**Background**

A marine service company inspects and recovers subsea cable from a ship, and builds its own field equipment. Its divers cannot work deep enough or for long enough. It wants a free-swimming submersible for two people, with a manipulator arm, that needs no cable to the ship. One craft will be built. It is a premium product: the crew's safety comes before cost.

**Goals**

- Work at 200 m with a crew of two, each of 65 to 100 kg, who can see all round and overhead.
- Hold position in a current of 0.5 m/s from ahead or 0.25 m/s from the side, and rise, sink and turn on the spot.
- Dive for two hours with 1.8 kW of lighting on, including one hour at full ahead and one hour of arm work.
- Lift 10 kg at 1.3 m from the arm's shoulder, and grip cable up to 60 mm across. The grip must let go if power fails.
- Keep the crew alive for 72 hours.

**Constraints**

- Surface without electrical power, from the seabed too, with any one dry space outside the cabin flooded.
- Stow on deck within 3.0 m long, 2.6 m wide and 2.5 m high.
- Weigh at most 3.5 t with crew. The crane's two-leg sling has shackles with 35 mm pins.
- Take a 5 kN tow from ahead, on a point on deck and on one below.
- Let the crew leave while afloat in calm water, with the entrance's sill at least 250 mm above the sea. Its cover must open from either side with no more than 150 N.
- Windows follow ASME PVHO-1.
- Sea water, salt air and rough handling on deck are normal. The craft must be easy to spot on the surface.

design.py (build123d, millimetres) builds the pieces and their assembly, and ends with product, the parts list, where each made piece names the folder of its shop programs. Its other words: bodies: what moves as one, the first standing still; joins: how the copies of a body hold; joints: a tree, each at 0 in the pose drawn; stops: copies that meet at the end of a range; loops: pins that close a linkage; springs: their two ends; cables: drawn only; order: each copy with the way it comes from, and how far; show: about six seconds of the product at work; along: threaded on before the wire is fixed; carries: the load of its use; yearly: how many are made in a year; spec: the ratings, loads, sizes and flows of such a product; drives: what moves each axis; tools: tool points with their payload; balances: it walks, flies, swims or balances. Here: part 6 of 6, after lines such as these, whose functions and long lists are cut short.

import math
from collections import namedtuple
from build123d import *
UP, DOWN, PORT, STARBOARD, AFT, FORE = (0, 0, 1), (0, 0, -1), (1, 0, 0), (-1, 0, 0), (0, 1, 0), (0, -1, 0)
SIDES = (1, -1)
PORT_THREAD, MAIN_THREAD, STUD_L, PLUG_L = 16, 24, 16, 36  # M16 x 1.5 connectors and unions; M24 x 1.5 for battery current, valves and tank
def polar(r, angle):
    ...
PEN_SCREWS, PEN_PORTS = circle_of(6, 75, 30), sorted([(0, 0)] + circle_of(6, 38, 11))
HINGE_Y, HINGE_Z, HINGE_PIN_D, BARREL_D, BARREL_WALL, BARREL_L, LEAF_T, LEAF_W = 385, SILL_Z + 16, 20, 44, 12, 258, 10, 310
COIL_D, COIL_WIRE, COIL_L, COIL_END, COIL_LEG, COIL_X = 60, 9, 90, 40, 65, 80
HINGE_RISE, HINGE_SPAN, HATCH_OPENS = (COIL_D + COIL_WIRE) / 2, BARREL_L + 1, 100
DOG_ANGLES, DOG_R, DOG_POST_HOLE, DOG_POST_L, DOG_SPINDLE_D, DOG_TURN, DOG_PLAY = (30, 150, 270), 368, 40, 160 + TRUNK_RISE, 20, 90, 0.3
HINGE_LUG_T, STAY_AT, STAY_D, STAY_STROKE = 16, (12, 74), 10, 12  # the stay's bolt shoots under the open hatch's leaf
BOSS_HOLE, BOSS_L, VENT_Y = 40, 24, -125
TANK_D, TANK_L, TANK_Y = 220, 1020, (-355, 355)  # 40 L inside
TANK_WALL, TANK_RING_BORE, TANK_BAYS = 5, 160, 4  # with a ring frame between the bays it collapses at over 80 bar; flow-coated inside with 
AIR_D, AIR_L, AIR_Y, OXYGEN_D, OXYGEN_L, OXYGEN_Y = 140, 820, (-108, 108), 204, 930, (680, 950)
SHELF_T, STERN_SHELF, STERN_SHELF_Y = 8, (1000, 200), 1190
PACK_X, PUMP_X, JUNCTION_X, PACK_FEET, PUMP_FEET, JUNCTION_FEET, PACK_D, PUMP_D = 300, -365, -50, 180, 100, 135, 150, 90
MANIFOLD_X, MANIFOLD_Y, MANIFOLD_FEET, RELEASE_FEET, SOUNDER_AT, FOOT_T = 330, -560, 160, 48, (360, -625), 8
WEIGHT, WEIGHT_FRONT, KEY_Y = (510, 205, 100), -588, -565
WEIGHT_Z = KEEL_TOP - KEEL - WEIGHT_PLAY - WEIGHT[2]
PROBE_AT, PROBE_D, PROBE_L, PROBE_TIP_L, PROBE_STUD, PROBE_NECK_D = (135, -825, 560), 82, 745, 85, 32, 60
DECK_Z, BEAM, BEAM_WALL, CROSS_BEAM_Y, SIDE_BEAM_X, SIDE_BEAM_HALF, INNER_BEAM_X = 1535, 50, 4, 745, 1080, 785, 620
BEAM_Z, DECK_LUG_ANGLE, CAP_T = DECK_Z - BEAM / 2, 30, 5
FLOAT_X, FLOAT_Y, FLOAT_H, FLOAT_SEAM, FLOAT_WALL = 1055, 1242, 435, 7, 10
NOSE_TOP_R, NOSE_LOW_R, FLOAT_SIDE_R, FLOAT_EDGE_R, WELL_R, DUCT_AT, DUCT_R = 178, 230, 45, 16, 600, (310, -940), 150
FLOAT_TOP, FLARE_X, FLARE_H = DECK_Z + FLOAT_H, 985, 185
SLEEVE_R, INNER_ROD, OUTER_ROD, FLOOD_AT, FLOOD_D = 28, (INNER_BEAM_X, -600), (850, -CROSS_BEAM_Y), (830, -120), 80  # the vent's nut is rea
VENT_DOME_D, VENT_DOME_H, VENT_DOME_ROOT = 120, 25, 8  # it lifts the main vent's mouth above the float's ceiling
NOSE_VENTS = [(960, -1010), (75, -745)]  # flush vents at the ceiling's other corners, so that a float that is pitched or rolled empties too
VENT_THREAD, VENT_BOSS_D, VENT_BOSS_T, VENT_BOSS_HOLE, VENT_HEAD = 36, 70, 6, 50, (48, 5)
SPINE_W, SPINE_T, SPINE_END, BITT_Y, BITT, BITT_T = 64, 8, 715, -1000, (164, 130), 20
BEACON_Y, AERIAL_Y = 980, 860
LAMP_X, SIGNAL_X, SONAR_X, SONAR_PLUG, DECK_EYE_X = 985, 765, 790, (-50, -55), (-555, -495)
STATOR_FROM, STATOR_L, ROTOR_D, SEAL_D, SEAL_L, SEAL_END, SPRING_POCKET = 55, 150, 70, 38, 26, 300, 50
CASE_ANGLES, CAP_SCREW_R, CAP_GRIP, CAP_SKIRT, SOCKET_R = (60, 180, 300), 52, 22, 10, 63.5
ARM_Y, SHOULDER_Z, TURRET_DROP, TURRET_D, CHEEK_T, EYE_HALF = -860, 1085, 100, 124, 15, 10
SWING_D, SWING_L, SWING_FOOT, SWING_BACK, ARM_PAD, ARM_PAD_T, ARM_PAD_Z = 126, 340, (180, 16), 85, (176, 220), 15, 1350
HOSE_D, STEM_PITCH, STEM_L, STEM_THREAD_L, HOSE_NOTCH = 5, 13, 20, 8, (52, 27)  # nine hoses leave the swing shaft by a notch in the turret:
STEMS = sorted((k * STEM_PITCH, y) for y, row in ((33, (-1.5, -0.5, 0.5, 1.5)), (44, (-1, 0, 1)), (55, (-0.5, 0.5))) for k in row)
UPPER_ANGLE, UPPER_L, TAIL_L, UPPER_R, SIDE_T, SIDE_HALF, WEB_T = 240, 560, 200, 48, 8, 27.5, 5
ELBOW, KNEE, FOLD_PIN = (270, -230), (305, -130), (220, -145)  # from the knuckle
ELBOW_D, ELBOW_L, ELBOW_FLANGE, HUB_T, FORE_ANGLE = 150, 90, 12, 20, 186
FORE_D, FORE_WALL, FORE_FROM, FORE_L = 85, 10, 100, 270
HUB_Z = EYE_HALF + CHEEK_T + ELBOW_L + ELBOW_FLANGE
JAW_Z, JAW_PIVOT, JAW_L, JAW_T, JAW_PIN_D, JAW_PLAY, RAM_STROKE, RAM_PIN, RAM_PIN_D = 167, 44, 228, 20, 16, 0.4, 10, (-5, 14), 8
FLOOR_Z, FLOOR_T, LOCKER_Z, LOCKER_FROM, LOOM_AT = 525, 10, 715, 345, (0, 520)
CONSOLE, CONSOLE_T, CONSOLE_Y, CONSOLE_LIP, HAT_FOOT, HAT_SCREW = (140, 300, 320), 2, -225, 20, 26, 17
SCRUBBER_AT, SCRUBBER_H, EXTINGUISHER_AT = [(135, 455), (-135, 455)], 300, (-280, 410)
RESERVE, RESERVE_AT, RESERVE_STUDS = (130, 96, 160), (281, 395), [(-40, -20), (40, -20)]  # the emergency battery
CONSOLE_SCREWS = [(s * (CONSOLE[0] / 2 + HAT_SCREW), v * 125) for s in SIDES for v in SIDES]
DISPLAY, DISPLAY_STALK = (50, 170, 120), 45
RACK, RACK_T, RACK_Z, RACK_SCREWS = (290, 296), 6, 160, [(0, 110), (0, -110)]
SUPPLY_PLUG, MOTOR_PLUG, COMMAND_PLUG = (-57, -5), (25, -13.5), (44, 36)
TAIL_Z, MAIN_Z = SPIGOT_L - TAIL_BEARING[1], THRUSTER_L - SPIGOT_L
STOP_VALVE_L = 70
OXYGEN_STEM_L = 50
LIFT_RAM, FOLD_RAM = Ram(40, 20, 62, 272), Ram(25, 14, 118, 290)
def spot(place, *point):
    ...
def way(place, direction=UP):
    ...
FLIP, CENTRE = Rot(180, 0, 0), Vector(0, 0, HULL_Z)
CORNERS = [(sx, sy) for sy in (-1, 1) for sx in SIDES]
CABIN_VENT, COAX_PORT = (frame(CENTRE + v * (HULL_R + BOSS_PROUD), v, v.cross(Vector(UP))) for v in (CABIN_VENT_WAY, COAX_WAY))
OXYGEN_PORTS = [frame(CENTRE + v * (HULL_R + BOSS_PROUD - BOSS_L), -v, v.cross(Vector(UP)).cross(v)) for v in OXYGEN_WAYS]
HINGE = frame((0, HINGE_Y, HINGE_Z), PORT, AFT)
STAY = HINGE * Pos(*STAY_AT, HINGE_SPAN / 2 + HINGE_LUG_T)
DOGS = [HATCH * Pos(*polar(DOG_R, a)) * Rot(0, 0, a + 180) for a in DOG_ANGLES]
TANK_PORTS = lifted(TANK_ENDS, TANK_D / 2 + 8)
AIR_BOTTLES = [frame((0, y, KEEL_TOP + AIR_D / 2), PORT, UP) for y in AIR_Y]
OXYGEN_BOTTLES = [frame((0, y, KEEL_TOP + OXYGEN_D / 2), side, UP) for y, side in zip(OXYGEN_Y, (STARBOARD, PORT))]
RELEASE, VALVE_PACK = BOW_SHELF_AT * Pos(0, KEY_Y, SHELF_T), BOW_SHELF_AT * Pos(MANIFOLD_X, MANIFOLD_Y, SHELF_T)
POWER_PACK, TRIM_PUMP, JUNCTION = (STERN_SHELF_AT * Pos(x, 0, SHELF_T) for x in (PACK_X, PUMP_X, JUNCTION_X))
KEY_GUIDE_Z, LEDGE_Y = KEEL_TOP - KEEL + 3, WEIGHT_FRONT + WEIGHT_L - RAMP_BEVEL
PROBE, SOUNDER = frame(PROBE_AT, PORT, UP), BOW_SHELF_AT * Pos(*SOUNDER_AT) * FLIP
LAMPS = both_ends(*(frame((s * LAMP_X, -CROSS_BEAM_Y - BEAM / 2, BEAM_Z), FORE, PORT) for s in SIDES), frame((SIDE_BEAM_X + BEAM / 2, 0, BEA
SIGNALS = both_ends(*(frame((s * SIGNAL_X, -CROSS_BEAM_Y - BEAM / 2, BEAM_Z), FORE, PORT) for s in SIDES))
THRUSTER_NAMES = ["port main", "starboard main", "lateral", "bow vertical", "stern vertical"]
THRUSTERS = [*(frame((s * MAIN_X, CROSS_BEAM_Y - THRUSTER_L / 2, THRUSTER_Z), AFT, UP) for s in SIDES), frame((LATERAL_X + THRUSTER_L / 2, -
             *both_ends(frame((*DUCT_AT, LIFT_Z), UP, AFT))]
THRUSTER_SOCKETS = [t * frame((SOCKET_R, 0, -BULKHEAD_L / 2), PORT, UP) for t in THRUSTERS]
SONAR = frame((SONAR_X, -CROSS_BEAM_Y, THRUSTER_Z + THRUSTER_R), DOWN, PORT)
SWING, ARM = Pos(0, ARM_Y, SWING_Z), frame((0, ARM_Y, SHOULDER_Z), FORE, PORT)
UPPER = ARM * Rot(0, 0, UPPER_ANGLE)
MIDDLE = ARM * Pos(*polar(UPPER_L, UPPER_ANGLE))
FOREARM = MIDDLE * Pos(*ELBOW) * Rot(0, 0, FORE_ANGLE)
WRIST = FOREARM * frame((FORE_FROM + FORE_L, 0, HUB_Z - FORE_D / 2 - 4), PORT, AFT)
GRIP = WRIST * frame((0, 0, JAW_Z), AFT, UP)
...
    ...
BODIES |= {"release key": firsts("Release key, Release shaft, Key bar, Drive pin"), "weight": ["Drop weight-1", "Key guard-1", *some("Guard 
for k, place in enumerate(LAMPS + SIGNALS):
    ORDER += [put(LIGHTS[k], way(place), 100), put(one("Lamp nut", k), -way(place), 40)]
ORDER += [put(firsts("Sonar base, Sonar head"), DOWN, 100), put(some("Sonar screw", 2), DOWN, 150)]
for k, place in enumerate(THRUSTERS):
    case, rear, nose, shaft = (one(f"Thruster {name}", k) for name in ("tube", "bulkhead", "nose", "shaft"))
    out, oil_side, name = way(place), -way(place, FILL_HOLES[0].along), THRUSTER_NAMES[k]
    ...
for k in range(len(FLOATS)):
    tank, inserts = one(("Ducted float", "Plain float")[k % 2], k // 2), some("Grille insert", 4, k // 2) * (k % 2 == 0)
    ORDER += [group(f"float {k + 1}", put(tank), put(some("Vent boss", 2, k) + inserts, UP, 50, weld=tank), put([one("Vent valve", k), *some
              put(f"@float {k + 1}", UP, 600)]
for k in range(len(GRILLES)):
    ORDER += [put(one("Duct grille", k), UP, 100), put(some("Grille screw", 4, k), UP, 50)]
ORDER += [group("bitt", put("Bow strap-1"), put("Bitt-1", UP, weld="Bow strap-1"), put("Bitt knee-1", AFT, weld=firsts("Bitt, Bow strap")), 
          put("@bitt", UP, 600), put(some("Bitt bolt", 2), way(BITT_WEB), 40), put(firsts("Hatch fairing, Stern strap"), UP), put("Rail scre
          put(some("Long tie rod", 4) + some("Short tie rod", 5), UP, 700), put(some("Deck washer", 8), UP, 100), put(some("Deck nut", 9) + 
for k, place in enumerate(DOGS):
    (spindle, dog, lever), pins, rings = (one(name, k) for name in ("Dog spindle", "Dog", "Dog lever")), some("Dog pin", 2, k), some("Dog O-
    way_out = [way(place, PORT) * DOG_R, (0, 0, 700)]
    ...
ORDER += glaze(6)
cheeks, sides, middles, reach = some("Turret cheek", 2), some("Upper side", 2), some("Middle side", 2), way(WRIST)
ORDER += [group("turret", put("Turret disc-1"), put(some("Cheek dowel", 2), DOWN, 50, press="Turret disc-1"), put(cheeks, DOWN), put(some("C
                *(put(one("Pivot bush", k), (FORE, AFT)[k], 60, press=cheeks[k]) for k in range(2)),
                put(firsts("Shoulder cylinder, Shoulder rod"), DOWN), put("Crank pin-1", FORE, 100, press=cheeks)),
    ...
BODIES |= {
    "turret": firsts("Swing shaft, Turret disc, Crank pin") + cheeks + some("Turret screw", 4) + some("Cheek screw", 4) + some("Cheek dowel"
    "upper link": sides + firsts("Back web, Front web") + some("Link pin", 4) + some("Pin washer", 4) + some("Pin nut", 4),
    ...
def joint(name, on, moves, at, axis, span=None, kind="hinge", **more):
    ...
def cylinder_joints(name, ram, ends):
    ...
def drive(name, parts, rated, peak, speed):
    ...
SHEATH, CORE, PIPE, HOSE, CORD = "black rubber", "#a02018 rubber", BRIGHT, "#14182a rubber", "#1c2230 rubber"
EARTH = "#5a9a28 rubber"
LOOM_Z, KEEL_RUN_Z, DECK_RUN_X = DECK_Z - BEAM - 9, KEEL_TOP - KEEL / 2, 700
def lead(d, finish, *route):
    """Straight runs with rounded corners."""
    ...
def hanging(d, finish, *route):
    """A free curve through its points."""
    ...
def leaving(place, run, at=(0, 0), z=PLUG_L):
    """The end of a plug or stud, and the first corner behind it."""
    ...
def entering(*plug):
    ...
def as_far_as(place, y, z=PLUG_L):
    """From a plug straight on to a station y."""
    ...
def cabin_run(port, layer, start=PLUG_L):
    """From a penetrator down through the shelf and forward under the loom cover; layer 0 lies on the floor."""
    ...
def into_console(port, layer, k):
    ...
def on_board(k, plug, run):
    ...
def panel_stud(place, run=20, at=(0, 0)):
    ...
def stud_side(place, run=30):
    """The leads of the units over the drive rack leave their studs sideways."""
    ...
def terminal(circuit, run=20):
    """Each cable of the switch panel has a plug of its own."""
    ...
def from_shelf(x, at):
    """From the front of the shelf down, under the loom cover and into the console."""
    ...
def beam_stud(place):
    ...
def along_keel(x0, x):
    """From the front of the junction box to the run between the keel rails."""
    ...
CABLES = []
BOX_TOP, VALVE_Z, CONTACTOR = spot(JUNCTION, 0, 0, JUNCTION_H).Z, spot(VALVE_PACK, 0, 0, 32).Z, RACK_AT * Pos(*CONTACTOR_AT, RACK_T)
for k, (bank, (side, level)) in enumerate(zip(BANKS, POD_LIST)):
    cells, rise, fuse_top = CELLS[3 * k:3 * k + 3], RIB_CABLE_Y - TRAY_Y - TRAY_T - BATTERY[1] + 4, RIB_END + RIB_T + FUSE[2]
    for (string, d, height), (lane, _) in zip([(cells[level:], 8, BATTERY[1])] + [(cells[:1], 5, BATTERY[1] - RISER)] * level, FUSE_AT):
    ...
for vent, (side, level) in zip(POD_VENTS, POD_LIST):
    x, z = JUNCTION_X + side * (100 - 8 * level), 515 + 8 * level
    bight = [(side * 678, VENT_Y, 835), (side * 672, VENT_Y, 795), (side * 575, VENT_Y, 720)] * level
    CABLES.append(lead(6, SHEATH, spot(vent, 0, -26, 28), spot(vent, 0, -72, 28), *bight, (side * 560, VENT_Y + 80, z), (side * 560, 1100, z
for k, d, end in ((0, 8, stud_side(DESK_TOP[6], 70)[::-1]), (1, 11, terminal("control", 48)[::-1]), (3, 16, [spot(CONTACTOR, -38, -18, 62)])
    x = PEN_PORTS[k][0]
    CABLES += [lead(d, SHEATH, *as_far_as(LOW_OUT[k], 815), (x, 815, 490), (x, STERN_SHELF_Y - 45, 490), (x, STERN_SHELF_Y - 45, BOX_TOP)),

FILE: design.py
CABLES += [
    lead(11, SHEATH, spot(JUNCTION, JUNCTION_FEET - 18, 0, 87), spot(POWER_PACK, 16 - PACK_FEET, 0, 87)),
    lead(9, SHEATH, spot(JUNCTION, 18 - JUNCTION_FEET, 0, 57), spot(TRIM_PUMP, PUMP_FEET - 16, 0, 57)),
    lead(11, SHEATH, *along_keel(25, 140), (140, -645, KEEL_RUN_Z), (140, -645, VALVE_Z), (140, MANIFOLD_Y, VALVE_Z), spot(VALVE_PACK, 15 - MANIFOLD_FEET, 0, 32)),
    lead(7, SHEATH, *along_keel(45, 160), (160, SOUNDER_AT[1], KEEL_RUN_Z), (SOUNDER_AT[0] - 90, SOUNDER_AT[1], KEEL_RUN_Z)),
    lead(7, SHEATH, *along_keel(5, 120), (120, -645, KEEL_RUN_Z), (100, -645, 520), *entering(PROBE * FLIP, 28, (0, 0), PROBE_STUD)),
]

# Upper penetrator: a cable to each thruster from its drive board
THRUSTER_PORTS = (4, 1, 2, 5, 3)
DUCT_DROP = (DUCT_AT[0], DUCT_AT[1] + SOCKET_R + PLUG_L + 37, LOOM_Z - 2)
THRUSTER_RUNS = [leaving(TOP_OUT[4], 50), leaving(TOP_OUT[1], 50), [*leaving(TOP_OUT[2], 39), (-DECK_RUN_X, 680, LOOM_Z), (-DECK_RUN_X, -660, LOOM_Z)],
                 [*leaving(TOP_OUT[5], 52), (DECK_RUN_X, 680, LOOM_Z), (DECK_RUN_X, -680, LOOM_Z), (560, -720, LOOM_Z - 30), (DUCT_AT[0] - 50, -790, LOOM_Z - 90), DUCT_DROP],
                 [*as_far_as(TOP_OUT[3], -DUCT_DROP[1]), (-DUCT_DROP[0], -DUCT_DROP[1], DUCT_DROP[2])]]
for k, (port, run, place) in enumerate(zip(THRUSTER_PORTS, THRUSTER_RUNS, THRUSTERS)):
    CABLES += [lead(11, SHEATH, *run, *entering(THRUSTER_SOCKETS[k], 37 + 3 * (k < 2))), lead(11, SHEATH, *into_console(TOP_IN[port], 0, port), *on_board(k, MOTOR_PLUG, 44)),
               lead(6, CORE, *leaving(CONTACTOR, 34, (29, 24 - 12 * k), 40), *on_board(k, SUPPLY_PLUG, 56)),
               lead(4, SHEATH, *panel_stud(DESK_TOP[k > 1], 16), *on_board(k, COMMAND_PLUG, 30))]
    CABLES += [lead(2.6, finish, *(spot(place, x, 2 * s, z) for x, z in ((SOCKET_R - STUD_L, -13), (37, -13), (33, 6), (33, 28), (44, STATOR_FROM - 14)))) for s, finish in zip(SIDES, (CORE, SHEATH))]

# Deck services, one multi-core chain a side: lights, lamps, telephone and vent valves; its moulded tees and its ties are not drawn
for s, k, chain in ((1, 6, [SIGNALS[3], LAMPS[4], LAMPS[2], LAMPS[0], SIGNALS[0]]), (-1, 0, [SIGNALS[2], LAMPS[3], LAMPS[5], LAMPS[1], SIGNALS[1]])):
    CABLES += [lead(9, SHEATH, *leaving(TOP_OUT[k], 40), (s * 560, 700, LOOM_Z - 14), (s * 680, 650, LOOM_Z - 14), *beam_stud(chain[0])[::-1]),
               lead(9, SHEATH, *into_console(TOP_IN[k], 0, k), *terminal("port deck" if s > 0 else "starboard deck", 32)[::-1]),
               *(lead(9, SHEATH, *beam_stud(a), *beam_stud(b)[::-1]) for a, b in zip(chain, chain[1:]))]
    (x, y), z = FLOOD_AT, FLOAT_TOP + VENT_DOME_H + 20
    CABLES += [lead(6, SHEATH, beam_stud(chain[2])[0], (s * x, 3 * end, BEAM_Z), (s * x, 3 * end, z), (s * x, -end * (y + 26), z)) for end in SIDES]
for sx, sy in CORNERS:
    (x, y), z = FLOOD_AT, FLOAT_TOP + 2.5
    for (u, v), lane in zip(NOSE_VENTS, ([(NOSE_VENTS[0][0], -400)], [(770, -400), (770, -712)])):
        toward = (Vector(lane[-1]) - Vector(u, v)).normalized()
        route = [(x, y - 26, z + VENT_DOME_H + 18), (x, y - 75, z + VENT_DOME_H + 18), (x, y - 130, z), *((*at, z) for at in lane),
                 *(Vector(u, v, z + rise) + toward * back for back, rise in ((75, 0), (45, VENT_BOSS_T), (VENT_HEAD[0] / 2, VENT_BOSS_T)))]
        CABLES.append(lead(4, SHEATH, *((sx * a, sy * b, c) for a, b, c in route)))

# Signal penetrator: the sonar to its display, and the aerial, round the hatch well, to the radio
COAX_IN = leaving(COAX_PORT * FLIP, 25, (0, 0), BOSS_L + PLUG_L)
CABLES += [
    lead(8, SHEATH, *leaving(COAX_PORT, 48), (*polar(540, 303), 1600), (*polar(635, 305), LOOM_Z - 2), (560, -620, LOOM_Z - 2), *entering(SONAR, -48, SONAR_PLUG, -PLUG_L)),
    lead(6, SHEATH, *leaving(COAX_PORT, 50), *((*polar(575, a), 1640) for a in range(-50, 51, 20)), (150, 524, 1590), (150, 615, LOOM_Z - 4), (150, 800, LOOM_Z - 4), (0, AERIAL_Y, BEAM_Z),
         (0, AERIAL_Y, FLOAT_TOP + SPINE_T - 8)),
    hanging(8, SHEATH, *COAX_IN, (90, -430, 1500), (20, -560, 1440), (14, -640, 1300), (14, -655, 1115), (10, -590, 985), (0, -420, 960), spot(DESK_TOP[5], -DISPLAY[0] / 2, 0, DISPLAY_STALK + DISPLAY[2] / 2)),
    hanging(6, SHEATH, *COAX_IN, (80, -420, 1505), (-12, -560, 1440), (-14, -640, 1300), (-14, -660, 1115), (-60, -630, 960), (-75, -500, 885), (-72, -320, 870), (-74, -160, 866), (-125, -112, 830),
            (-135, -120, 760), spot(DESK_WALL[1], 100, 0, 25)),
]

# Console: the lamps' feed; stop button in the contactor coils' circuit; radio, displays and scrubbers, each from its own fuse; the pairs of probe and echo sounder
# on to their meters; the emergency battery; a bond from the drive rack to the hull
CABLES += [
    lead(6, CORE, *leaving(CONTACTOR, 34, (40, 0), 40), *terminal("lamp feed", 24)[::-1]),
    lead(4, CORE, *terminal("stop button", 17), panel_stud(DESK_TOP[2])[0]),
    lead(4, SHEATH, *panel_stud(DESK_TOP[2], 12), *entering(CONTACTOR, 18, (-18, 22), 62)),
    lead(5, SHEATH, *terminal("radio"), *panel_stud(DESK_WALL[1], 26)[::-1]),
    *(lead(4, SHEATH, *terminal(circuit), *panel_stud(place)[::-1]) for circuit, place in zip(("depth gauge", "cabin monitor"), DESK_TOP[3:5])),
    *(lead(4, SHEATH, *terminal(circuit), *stud_side(place)[::-1]) for circuit, place in zip(("sonar", "leak alarm", "probe meter"), DESK_TOP[5:])),
    lead(4, SHEATH, *stud_side(DESK_TOP[6], 34), *stud_side(DESK_TOP[7], 34)[::-1]),
    lead(4, SHEATH, *stud_side(DESK_TOP[6], 26), panel_stud(DESK_TOP[3])[0]),
    lead(6, SHEATH, spot(RESERVE_ON, -RESERVE[0] / 2, -35, 20), (44, RESERVE_AT[1] - 35, LOCKER_Z + 28), *from_shelf(44, (0, -16)), *terminal("reserve", 24)[::-1]),
    lead(4, EARTH, *leaving(RACK_AT, -16, RACK_SCREWS[1], -CONSOLE_T - 5), *entering(DESK, 20, CONSOLE_SCREWS[2], CONSOLE_T + 6)),
    *(lead(5, SHEATH, (x - s * 78, y, LOCKER_Z + 60), (s * 30, y, LOCKER_Z + 60), (s * 30, 350, LOCKER_Z + 60), *from_shelf(s * 30, (s * 9, 16)), *terminal(f"scrubber {k + 1}")[::-1])
      for k, (s, (x, y)) in enumerate(zip(SIDES, SCRUBBER_AT))),
    hanging(6, SHEATH, spot(MIKE, 0, -40, 12), (340, -305, 1305), (362, -300, 1265), (325, -300, 1232), (285, -305, 1270), (275, -320, 1400), (235, -350, 1560), (90, -430, 1595),
            (0, -540, 1490), (0, -640, 1300), (0, -660, 1115), (60, -630, 960), (75, -500, 885), (72, -320, 870), (74, -160, 866), (125, -112, 830), (135, -120, 760), spot(DESK_WALL[1], -100, 0, 25)),
]

# Pipes: release oil, blow air and air, each from its hull stop valve to the gas panel; a link between the air bottles; trim water, by a dip tube to each tank's floor.
# Each oxygen bottle has its own pipe to its own hull valve, which lets the gas out where it enters: no oxygen pipe runs in the cabin, or near oil or the 120 V main
OXYGEN_OUTLETS, AIR_VALVE = [spot(bottle, 45, 0, OXYGEN_L / 2 + 42) for bottle in OXYGEN_BOTTLES], spot(AIR_BOTTLES[1], 45, 0, AIR_L / 2 + 42)
BLOW_X = FLOOD_AT[0] - FLOOD_D / 2 + 3.2
CABLES += [lead(6, PIPE, *cabin_run(LOW_IN[k], 1, STOP_VALVE_L), spot(DESK_WALL[2], u, -100, 18), spot(DESK_WALL[2], u, -25, 18)) for k, u in zip(PIPE_PORTS, (70, -70, -88))]
CABLES += [
    *(lead(6, PIPE, at, (at.X, at.Y, 770), (at.X, 500, 770), *entering(port * FLIP, 30, (0, 0), OXYGEN_STEM_L)) for at, port in zip(OXYGEN_OUTLETS, OXYGEN_PORTS)),
    lead(6, PIPE, *as_far_as(AIR_PORT, 760), (AIR_VALVE.X, 760, 510), (AIR_VALVE.X, AIR_VALVE.Y, 510), AIR_VALVE),
    lead(6, PIPE, *as_far_as(RELEASE_PORT, 815), (PEN_PORTS[2][0], 815, KEEL_RUN_Z), (-100, 700, KEEL_RUN_Z), (-100, KEY_Y, KEEL_RUN_Z), spot(RELEASE, -100, 0, 50), spot(RELEASE, -34, 0, 50)),
    *(lead(6, PIPE, *as_far_as(BLOW_PORT, 785), (PEN_PORTS[4][0], 785, LOOM_Z - 16), (sx * BLOW_X, 785, LOOM_Z), (sx * BLOW_X, sy * FLOOD_AT[1], LOOM_Z),
           (sx * BLOW_X, sy * FLOOD_AT[1], DECK_Z + FLOAT_WALL)) for sx, sy in CORNERS),
    lead(6, PIPE, *leaving(AIR_BOTTLES[0], 28, (0, 0), AIR_L / 2 + 60), *entering(AIR_BOTTLES[1], 28, (0, 0), AIR_L / 2 + 60)),
    *(lead(10, PIPE, *leaving(port * FLIP, 130, (0, 0), STUD_L), spot(port, 0, 0, -STUD_L - 130) - Vector(0, 0, TANK_D / 2 - TANK_WALL - 4)) for port in TANK_UNIONS),
    *(lead(10, PIPE, *leaving(port, 30), (x, port.position.Y + 80, 406), (x, STERN_SHELF_Y - 20, 406 + dz), spot(TRIM_PUMP, -160, -20, 57 + dz), spot(TRIM_PUMP, 16 - PUMP_FEET, -20, 57 + dz))
      for port, x, dz in ((TANK_PORTS[1], -750, -14), (TANK_PORTS[3], -730, 14))),
]

CABLES += [lead(13, HOSE, spot(POWER_PACK, PACK_FEET - 16, 15 * s, 87), (x, STERN_SHELF_Y + 15 * s, spot(POWER_PACK, 0, 0, 87).Z), (x, STERN_SHELF_Y + 15 * s, KEEL_RUN_Z),
                (x, MANIFOLD_Y - 12 - 8 * s, KEEL_RUN_Z), (x, MANIFOLD_Y - 12 - 8 * s, VALVE_Z), spot(VALVE_PACK, MANIFOLD_FEET - 15, -12 - 8 * s, 32)) for s, x in zip(SIDES, (545, 526))]
CABLES += [
    hanging(22, HOSE, spot(VALVE_PACK, 100, 24, 56), (430, -530, 430), (440, -470, 520), (480, -420, 630), (560, -400, 800), (660, -385, 1000), (675, -395, 1220), (655, -490, 1400),
            (540, -680, 1450), (400, -790, 1400), (280, -835, 1385), (160, -858, 1430), (SWING_D / 2, ARM_Y, 1475)),
    hanging(24, HOSE, spot(VALVE_PACK, 40, -35, 32), (385, -690, 365), (450, -790, 365), (470, -860, 300), (420, -905, 215), (340, -940, 150), (200, -975, 115), (115, -992, 85), (66, -1000, 40)),
    hanging(6, CORD, (PROBE_AT[0] - 5, -840, 516), (105, -890, 380), (85, -960, 200), (105, -1012, 95), (135, -992, 72), (160, -958, 105), (175, -925, 210), (140, -870, 380), (PROBE_AT[0] - 5, -820, 517)),
    hanging(6, CORD, (PROBE_AT[0] - 5, -830, 516), (122, -880, 380), (132, -945, 210), (118, -992, 95)),
    hanging(6, CORD, (310, -645, 310), (285, -800, 255), (295, -935, 175), (315, -968, 140), (325, -940, 120), (345, -860, 170), (345, -760, 255), (330, -645, 310)),
]

# Nine hoses side by side down the back of the arm, in a bight at each pivot: two each to knuckle, elbow, wrist and shoulder, and one to the jaw through the wrist motor's shaft
BIGHT, BEHIND, IN_FRONT, FORE_AXIS = 22, -62, HUB_Z + HUB_T + 18, HUB_Z - FORE_D / 2 - 4
LANES = [(k - len(STEMS) // 2) * (HOSE_D + 1) for k in range(len(STEMS))]


def down_arm(k, reach):
    (x, back), lane, stem_end = STEMS[k], LANES[k], TURRET_DROP - STEM_L
    return ["turret", spot(ARM, x, stem_end, -back), spot(ARM, x, stem_end - 10, -back), spot(ARM, lane, 30, BEHIND - 6),
            "upper link", spot(UPPER, 40, lane, BEHIND - BIGHT), spot(UPPER, 75, lane, BEHIND), spot(UPPER, reach, lane, BEHIND)]


def to_elbow(k, z):
    lane = LANES[k]
    x, y = ELBOW[0] + 105 + lane, ELBOW[1] + 12 + lane
    return [*down_arm(k, UPPER_L - 90), spot(UPPER, UPPER_L - 50, lane, BEHIND - BIGHT), "middle link", spot(MIDDLE, 50, lane - 20, BEHIND - BIGHT), spot(MIDDLE, 90, lane - 37, BEHIND),
            spot(MIDDLE, KNEE[0] + lane, KNEE[1] + lane, BEHIND), spot(MIDDLE, x, y, BEHIND), spot(MIDDLE, x, y, z)]


CABLES += [
    *(lead(HOSE_D, HOSE, *down_arm(k, UPPER_L + reach), "knuckle barrel", spot(FOLD_BARREL, BEHIND, 0, z), spot(FOLD_BARREL, -FOLD_RAM.bore / 2 - 5, 0, z)) for k, reach, z in ((0, 135, 195), (1, 150, 50))),
    *(lead(HOSE_D, HOSE, *to_elbow(k, 70), spot(MIDDLE, ELBOW[0] + ELBOW_D / 2, ELBOW[1] + 12 + LANES[k], 70)) for k in (2, 3)),
    *(lead(HOSE_D, HOSE, *to_elbow(k, IN_FRONT), "forearm", spot(FOREARM, FORE_FROM + 56, v, IN_FRONT), spot(FOREARM, FORE_FROM + 56, v, FORE_AXIS), spot(WRIST, v, 0, -110))
      for k, v in zip((4, 5, 6), LANES[5:2:-1])),
    *(lead(HOSE_D, HOSE, *down_arm(k, u - 55), spot(UPPER, u, 66, BEHIND), spot(UPPER, u, 66, 0), "shoulder barrel", spot(UPPER, u, 37, 0)) for k, u in ((7, 172), (8, 160))),
]

UNSTOWED = {"swing": 80}  # the pilot swings the arm out and lifts it before bending the knuckle, or the elbow meets the probe's bracket; there is no interlock
UNDOGGED = {f"dog {k + 1}": DOG_TURN for k in range(len(DOGS))}
product = {
    "name": "Globule two-seat submersible",
    "yearly": 1,
    "pieces": PIECES,
    "bodies": BODIES,

    "joins": JOINS,
    "joints": [
        *(joint(f"{name} propeller", "frame", f"{name} rotor", spot(place, 0, 0, MAIN_Z), way(place)) for name, place in zip(THRUSTER_NAMES, THRUSTERS)),
        joint("swing", "frame", "turret", SWING.position, UP, (0, SWING_TRAVEL)),
        joint("shoulder", "turret", "upper link", ARM.position, AFT, (-15, 75), after=UNSTOWED),
        joint("knuckle", "upper link", "middle link", MIDDLE.position, FORE, (-10, 35), after=UNSTOWED | {"shoulder": 45}),
        joint("elbow", "middle link", "forearm", FOREARM.position, FORE, (0, ELBOW_TRAVEL)),
        joint("wrist", "forearm", "gripper", WRIST.position, reach, (-180, 180)),
        joint("grip", "gripper", "jaw ram", GRIP.position, reach, (0, RAM_STROKE), "slide"),
        *(joint(f"jaw {k + 1}", "gripper", f"jaw {k + 1}", spot(place, 0, JAW_PIVOT), way(place)) for k, place in enumerate(JAWS)),
        *cylinder_joints("shoulder", LIFT_RAM, LIFT_ENDS),
        *cylinder_joints("knuckle", FOLD_RAM, FOLD_ENDS),
        joint("release", "frame", "release key", RELEASE.position, UP, (0, 90)),
        # With the key turned, the weight tips past its stops and slides off its ledges; only the tipping is listed
        joint("drop", "frame", "weight", (0, LEDGE_Y, WEIGHT_Z), PORT, (0, 5), after={"release": 90}, lifts_off=True, holds_by=firsts("Key bar, Drop weight")),
        joint("hatch", "frame", "hatch", HINGE.position, STARBOARD, (0, HATCH_OPENS), after=UNDOGGED),
        joint("stay", "frame", "stay bolt", STAY.position, STARBOARD, (0, STAY_STROKE), "slide", after=UNDOGGED | {"hatch": HATCH_OPENS}, holds_by=firsts("Stay plunger, Stay bolt")),
        *(joint(f"dog {k + 1}", "frame", f"dog {k + 1}", place.position, UP, (0, DOG_TURN), holds_by=[one("Dog O-ring", 2 * k), one("Dog post", k)]) for k, place in enumerate(DOGS)),
    ],
    "loops": [
        {"between": ["shoulder rod", "turret"], "at": list(LIFT_ENDS[1]), "axis": FORE},
        {"between": ["knuckle rod", "middle link"], "at": list(FOLD_ENDS[1]), "axis": FORE},
        *({"between": [f"jaw {k + 1}", "jaw ram"], "type": "slot", "at": list(spot(place, *RAM_PIN)), "axis": FORE,
           "along": list((spot(place, 0, JAW_PIVOT) - spot(place, *RAM_PIN)).normalized())} for k, place in enumerate(JAWS)),
    ],
    "stops": [{"joint": "hatch", "at": 0, "between": [HATCH_RING_COPY, "Coaming-1"]}, {"joint": "hatch", "at": HATCH_OPENS, "between": ["Hatch leaf-1", "Hatch stop-1"]},
              *({"joint": f"dog {k + 1}", "at": end, "between": [one("Dog", k), one("Dog stop", k)]} for k in range(len(DOGS)) for end in (0, DOG_TURN))],
    "springs": [{"copy": one("Hatch spring", k), "from": ["frame", [s * COIL_X + COIL_END, HINGE_Y - COIL_LEG, HINGE_Z - COIL_D / 2]],
                 "to": ["hatch", [s * COIL_X - COIL_END, HINGE_Y - COIL_LEG, HINGE_Z]]} for k, s in enumerate(SIDES)],
    "drives": [
        *(drive(f"{name} propeller", [one("Stator", k), one("Rotor", k)], 8, 12, 7200) for k, name in enumerate(THRUSTER_NAMES)),
        drive("swing", firsts("Swing actuator, Swing shaft"), 250, 250, 15),
        drive("shoulder", firsts("Shoulder cylinder, Shoulder rod"), 400, 450, 15),
        drive("knuckle", firsts("Knuckle cylinder, Knuckle rod"), 500, 750, 20),
        drive("elbow", firsts("Elbow actuator, Elbow shaft"), 200, 200, 20),
        drive("wrist", firsts("Wrist motor, Wrist motor shaft"), 40, 55, 60),
        drive("grip", firsts("Jaw cylinder, Jaw piston"), 10000, 13200, 5),
        drive("release", firsts("Release actuator, Release shaft"), 30, 30, 15),
    ],
    "tools": [{"on": "Palm disc-1", "at": list(spot(GRIP, 150, 0)), "payload_kg": 10}],
    "balances": True,
    "carries": [{"on": [one("Seat shell", k)], "newtons": 1000} for k in range(2)],
    # 120 V rail, insulated from the hull and monitored: ten 100 Ah blocks, a fuse in each of the four pods; in the junction box, outside the cabin, hand isolator, battery contactor and 80 A fuse.
    #   There it feeds power pack (7 A, fused at 10) and trim pump (4 A, fused at 6). By the 100 A penetrator and the console's contactor it feeds, each through a 20 A fuse, five drive boards
    #   (11 A, limited to 17; a 25 A penetrator and an 11 mm cable to each thruster) and the lamps (7.5 A a side, by the switch panel's relays and the deck chains).
    # 24 V rail, 18 A at most: two 65 Ah blocks, each fused in its pod, 20 A fuse, 25 A penetrator: contactor coils, valve pack, vent valves, sonar, echo sounder, probe, safety lights, radio,
    #   telephone, displays and scrubbers. In the cabin all of it goes through the switch panel: 2 A for each 0.5 mm2 lead (scrubbers, each with its switch; displays), 10 A for the radio.
    #   If it fails, the emergency battery in the cabin takes over radio, telephone, cabin monitor and depth display; the sea gauge needs no power.
    # The stop button opens both contactors: thrusters and pumps stop, no 120 V enters the hull, scrubbers and telephone run on. The joysticks go to the boards' command terminals.
    # Oil, 140 bar: power pack, valve pack, hoses to the six actuators. The flow regulators give the speeds, in L/min: swing 0.3, shoulder 0.7, knuckle 1.5, elbow 0.3, wrist 0.3, jaw 0.3.
    #   Shut valves hold the arm, so it has no brakes or encoders; but the jaw's valve drains without current, and its spring lets go at any depth. The release has its own hand pump.
    #   A joint that another joint or the thrusters overload gives way by the relief valves on its work ports.
    "cables": CABLES,
    "order": ORDER,
    "spec": {"grams": 2_400_000, "size": [None, 2600, None], "volts": 120,  # mass and length are estimates
             "loads": [{"on": copy, "newtons": 5000, "way": list(FORE)} for copy in firsts("Bitt, Tow eye")]},
    "show": [
        {"move": {f"{name} propeller": 720 for name in THRUSTER_NAMES}, "seconds": 1.2, "steady": True},
        {"move": UNSTOWED, "seconds": 1},
        {"move": {"shoulder": 55, "knuckle": 15, "elbow": 65, "grip": RAM_STROKE}, "seconds": 1.3},
        {"move": {"wrist": 90}, "seconds": 0.6},
        {"move": {"grip": 0}, "seconds": 0.5},
        {"move": {"shoulder": 70, "knuckle": 0, "elbow": 55, "swing": 110}, "seconds": 1},
        {"move": UNDOGGED, "seconds": 0.3},
        {"move": {"hatch": HATCH_OPENS}, "seconds": 0.9},
        {"move": {"stay": STAY_STROKE}, "seconds": 0.2},
    ],
}
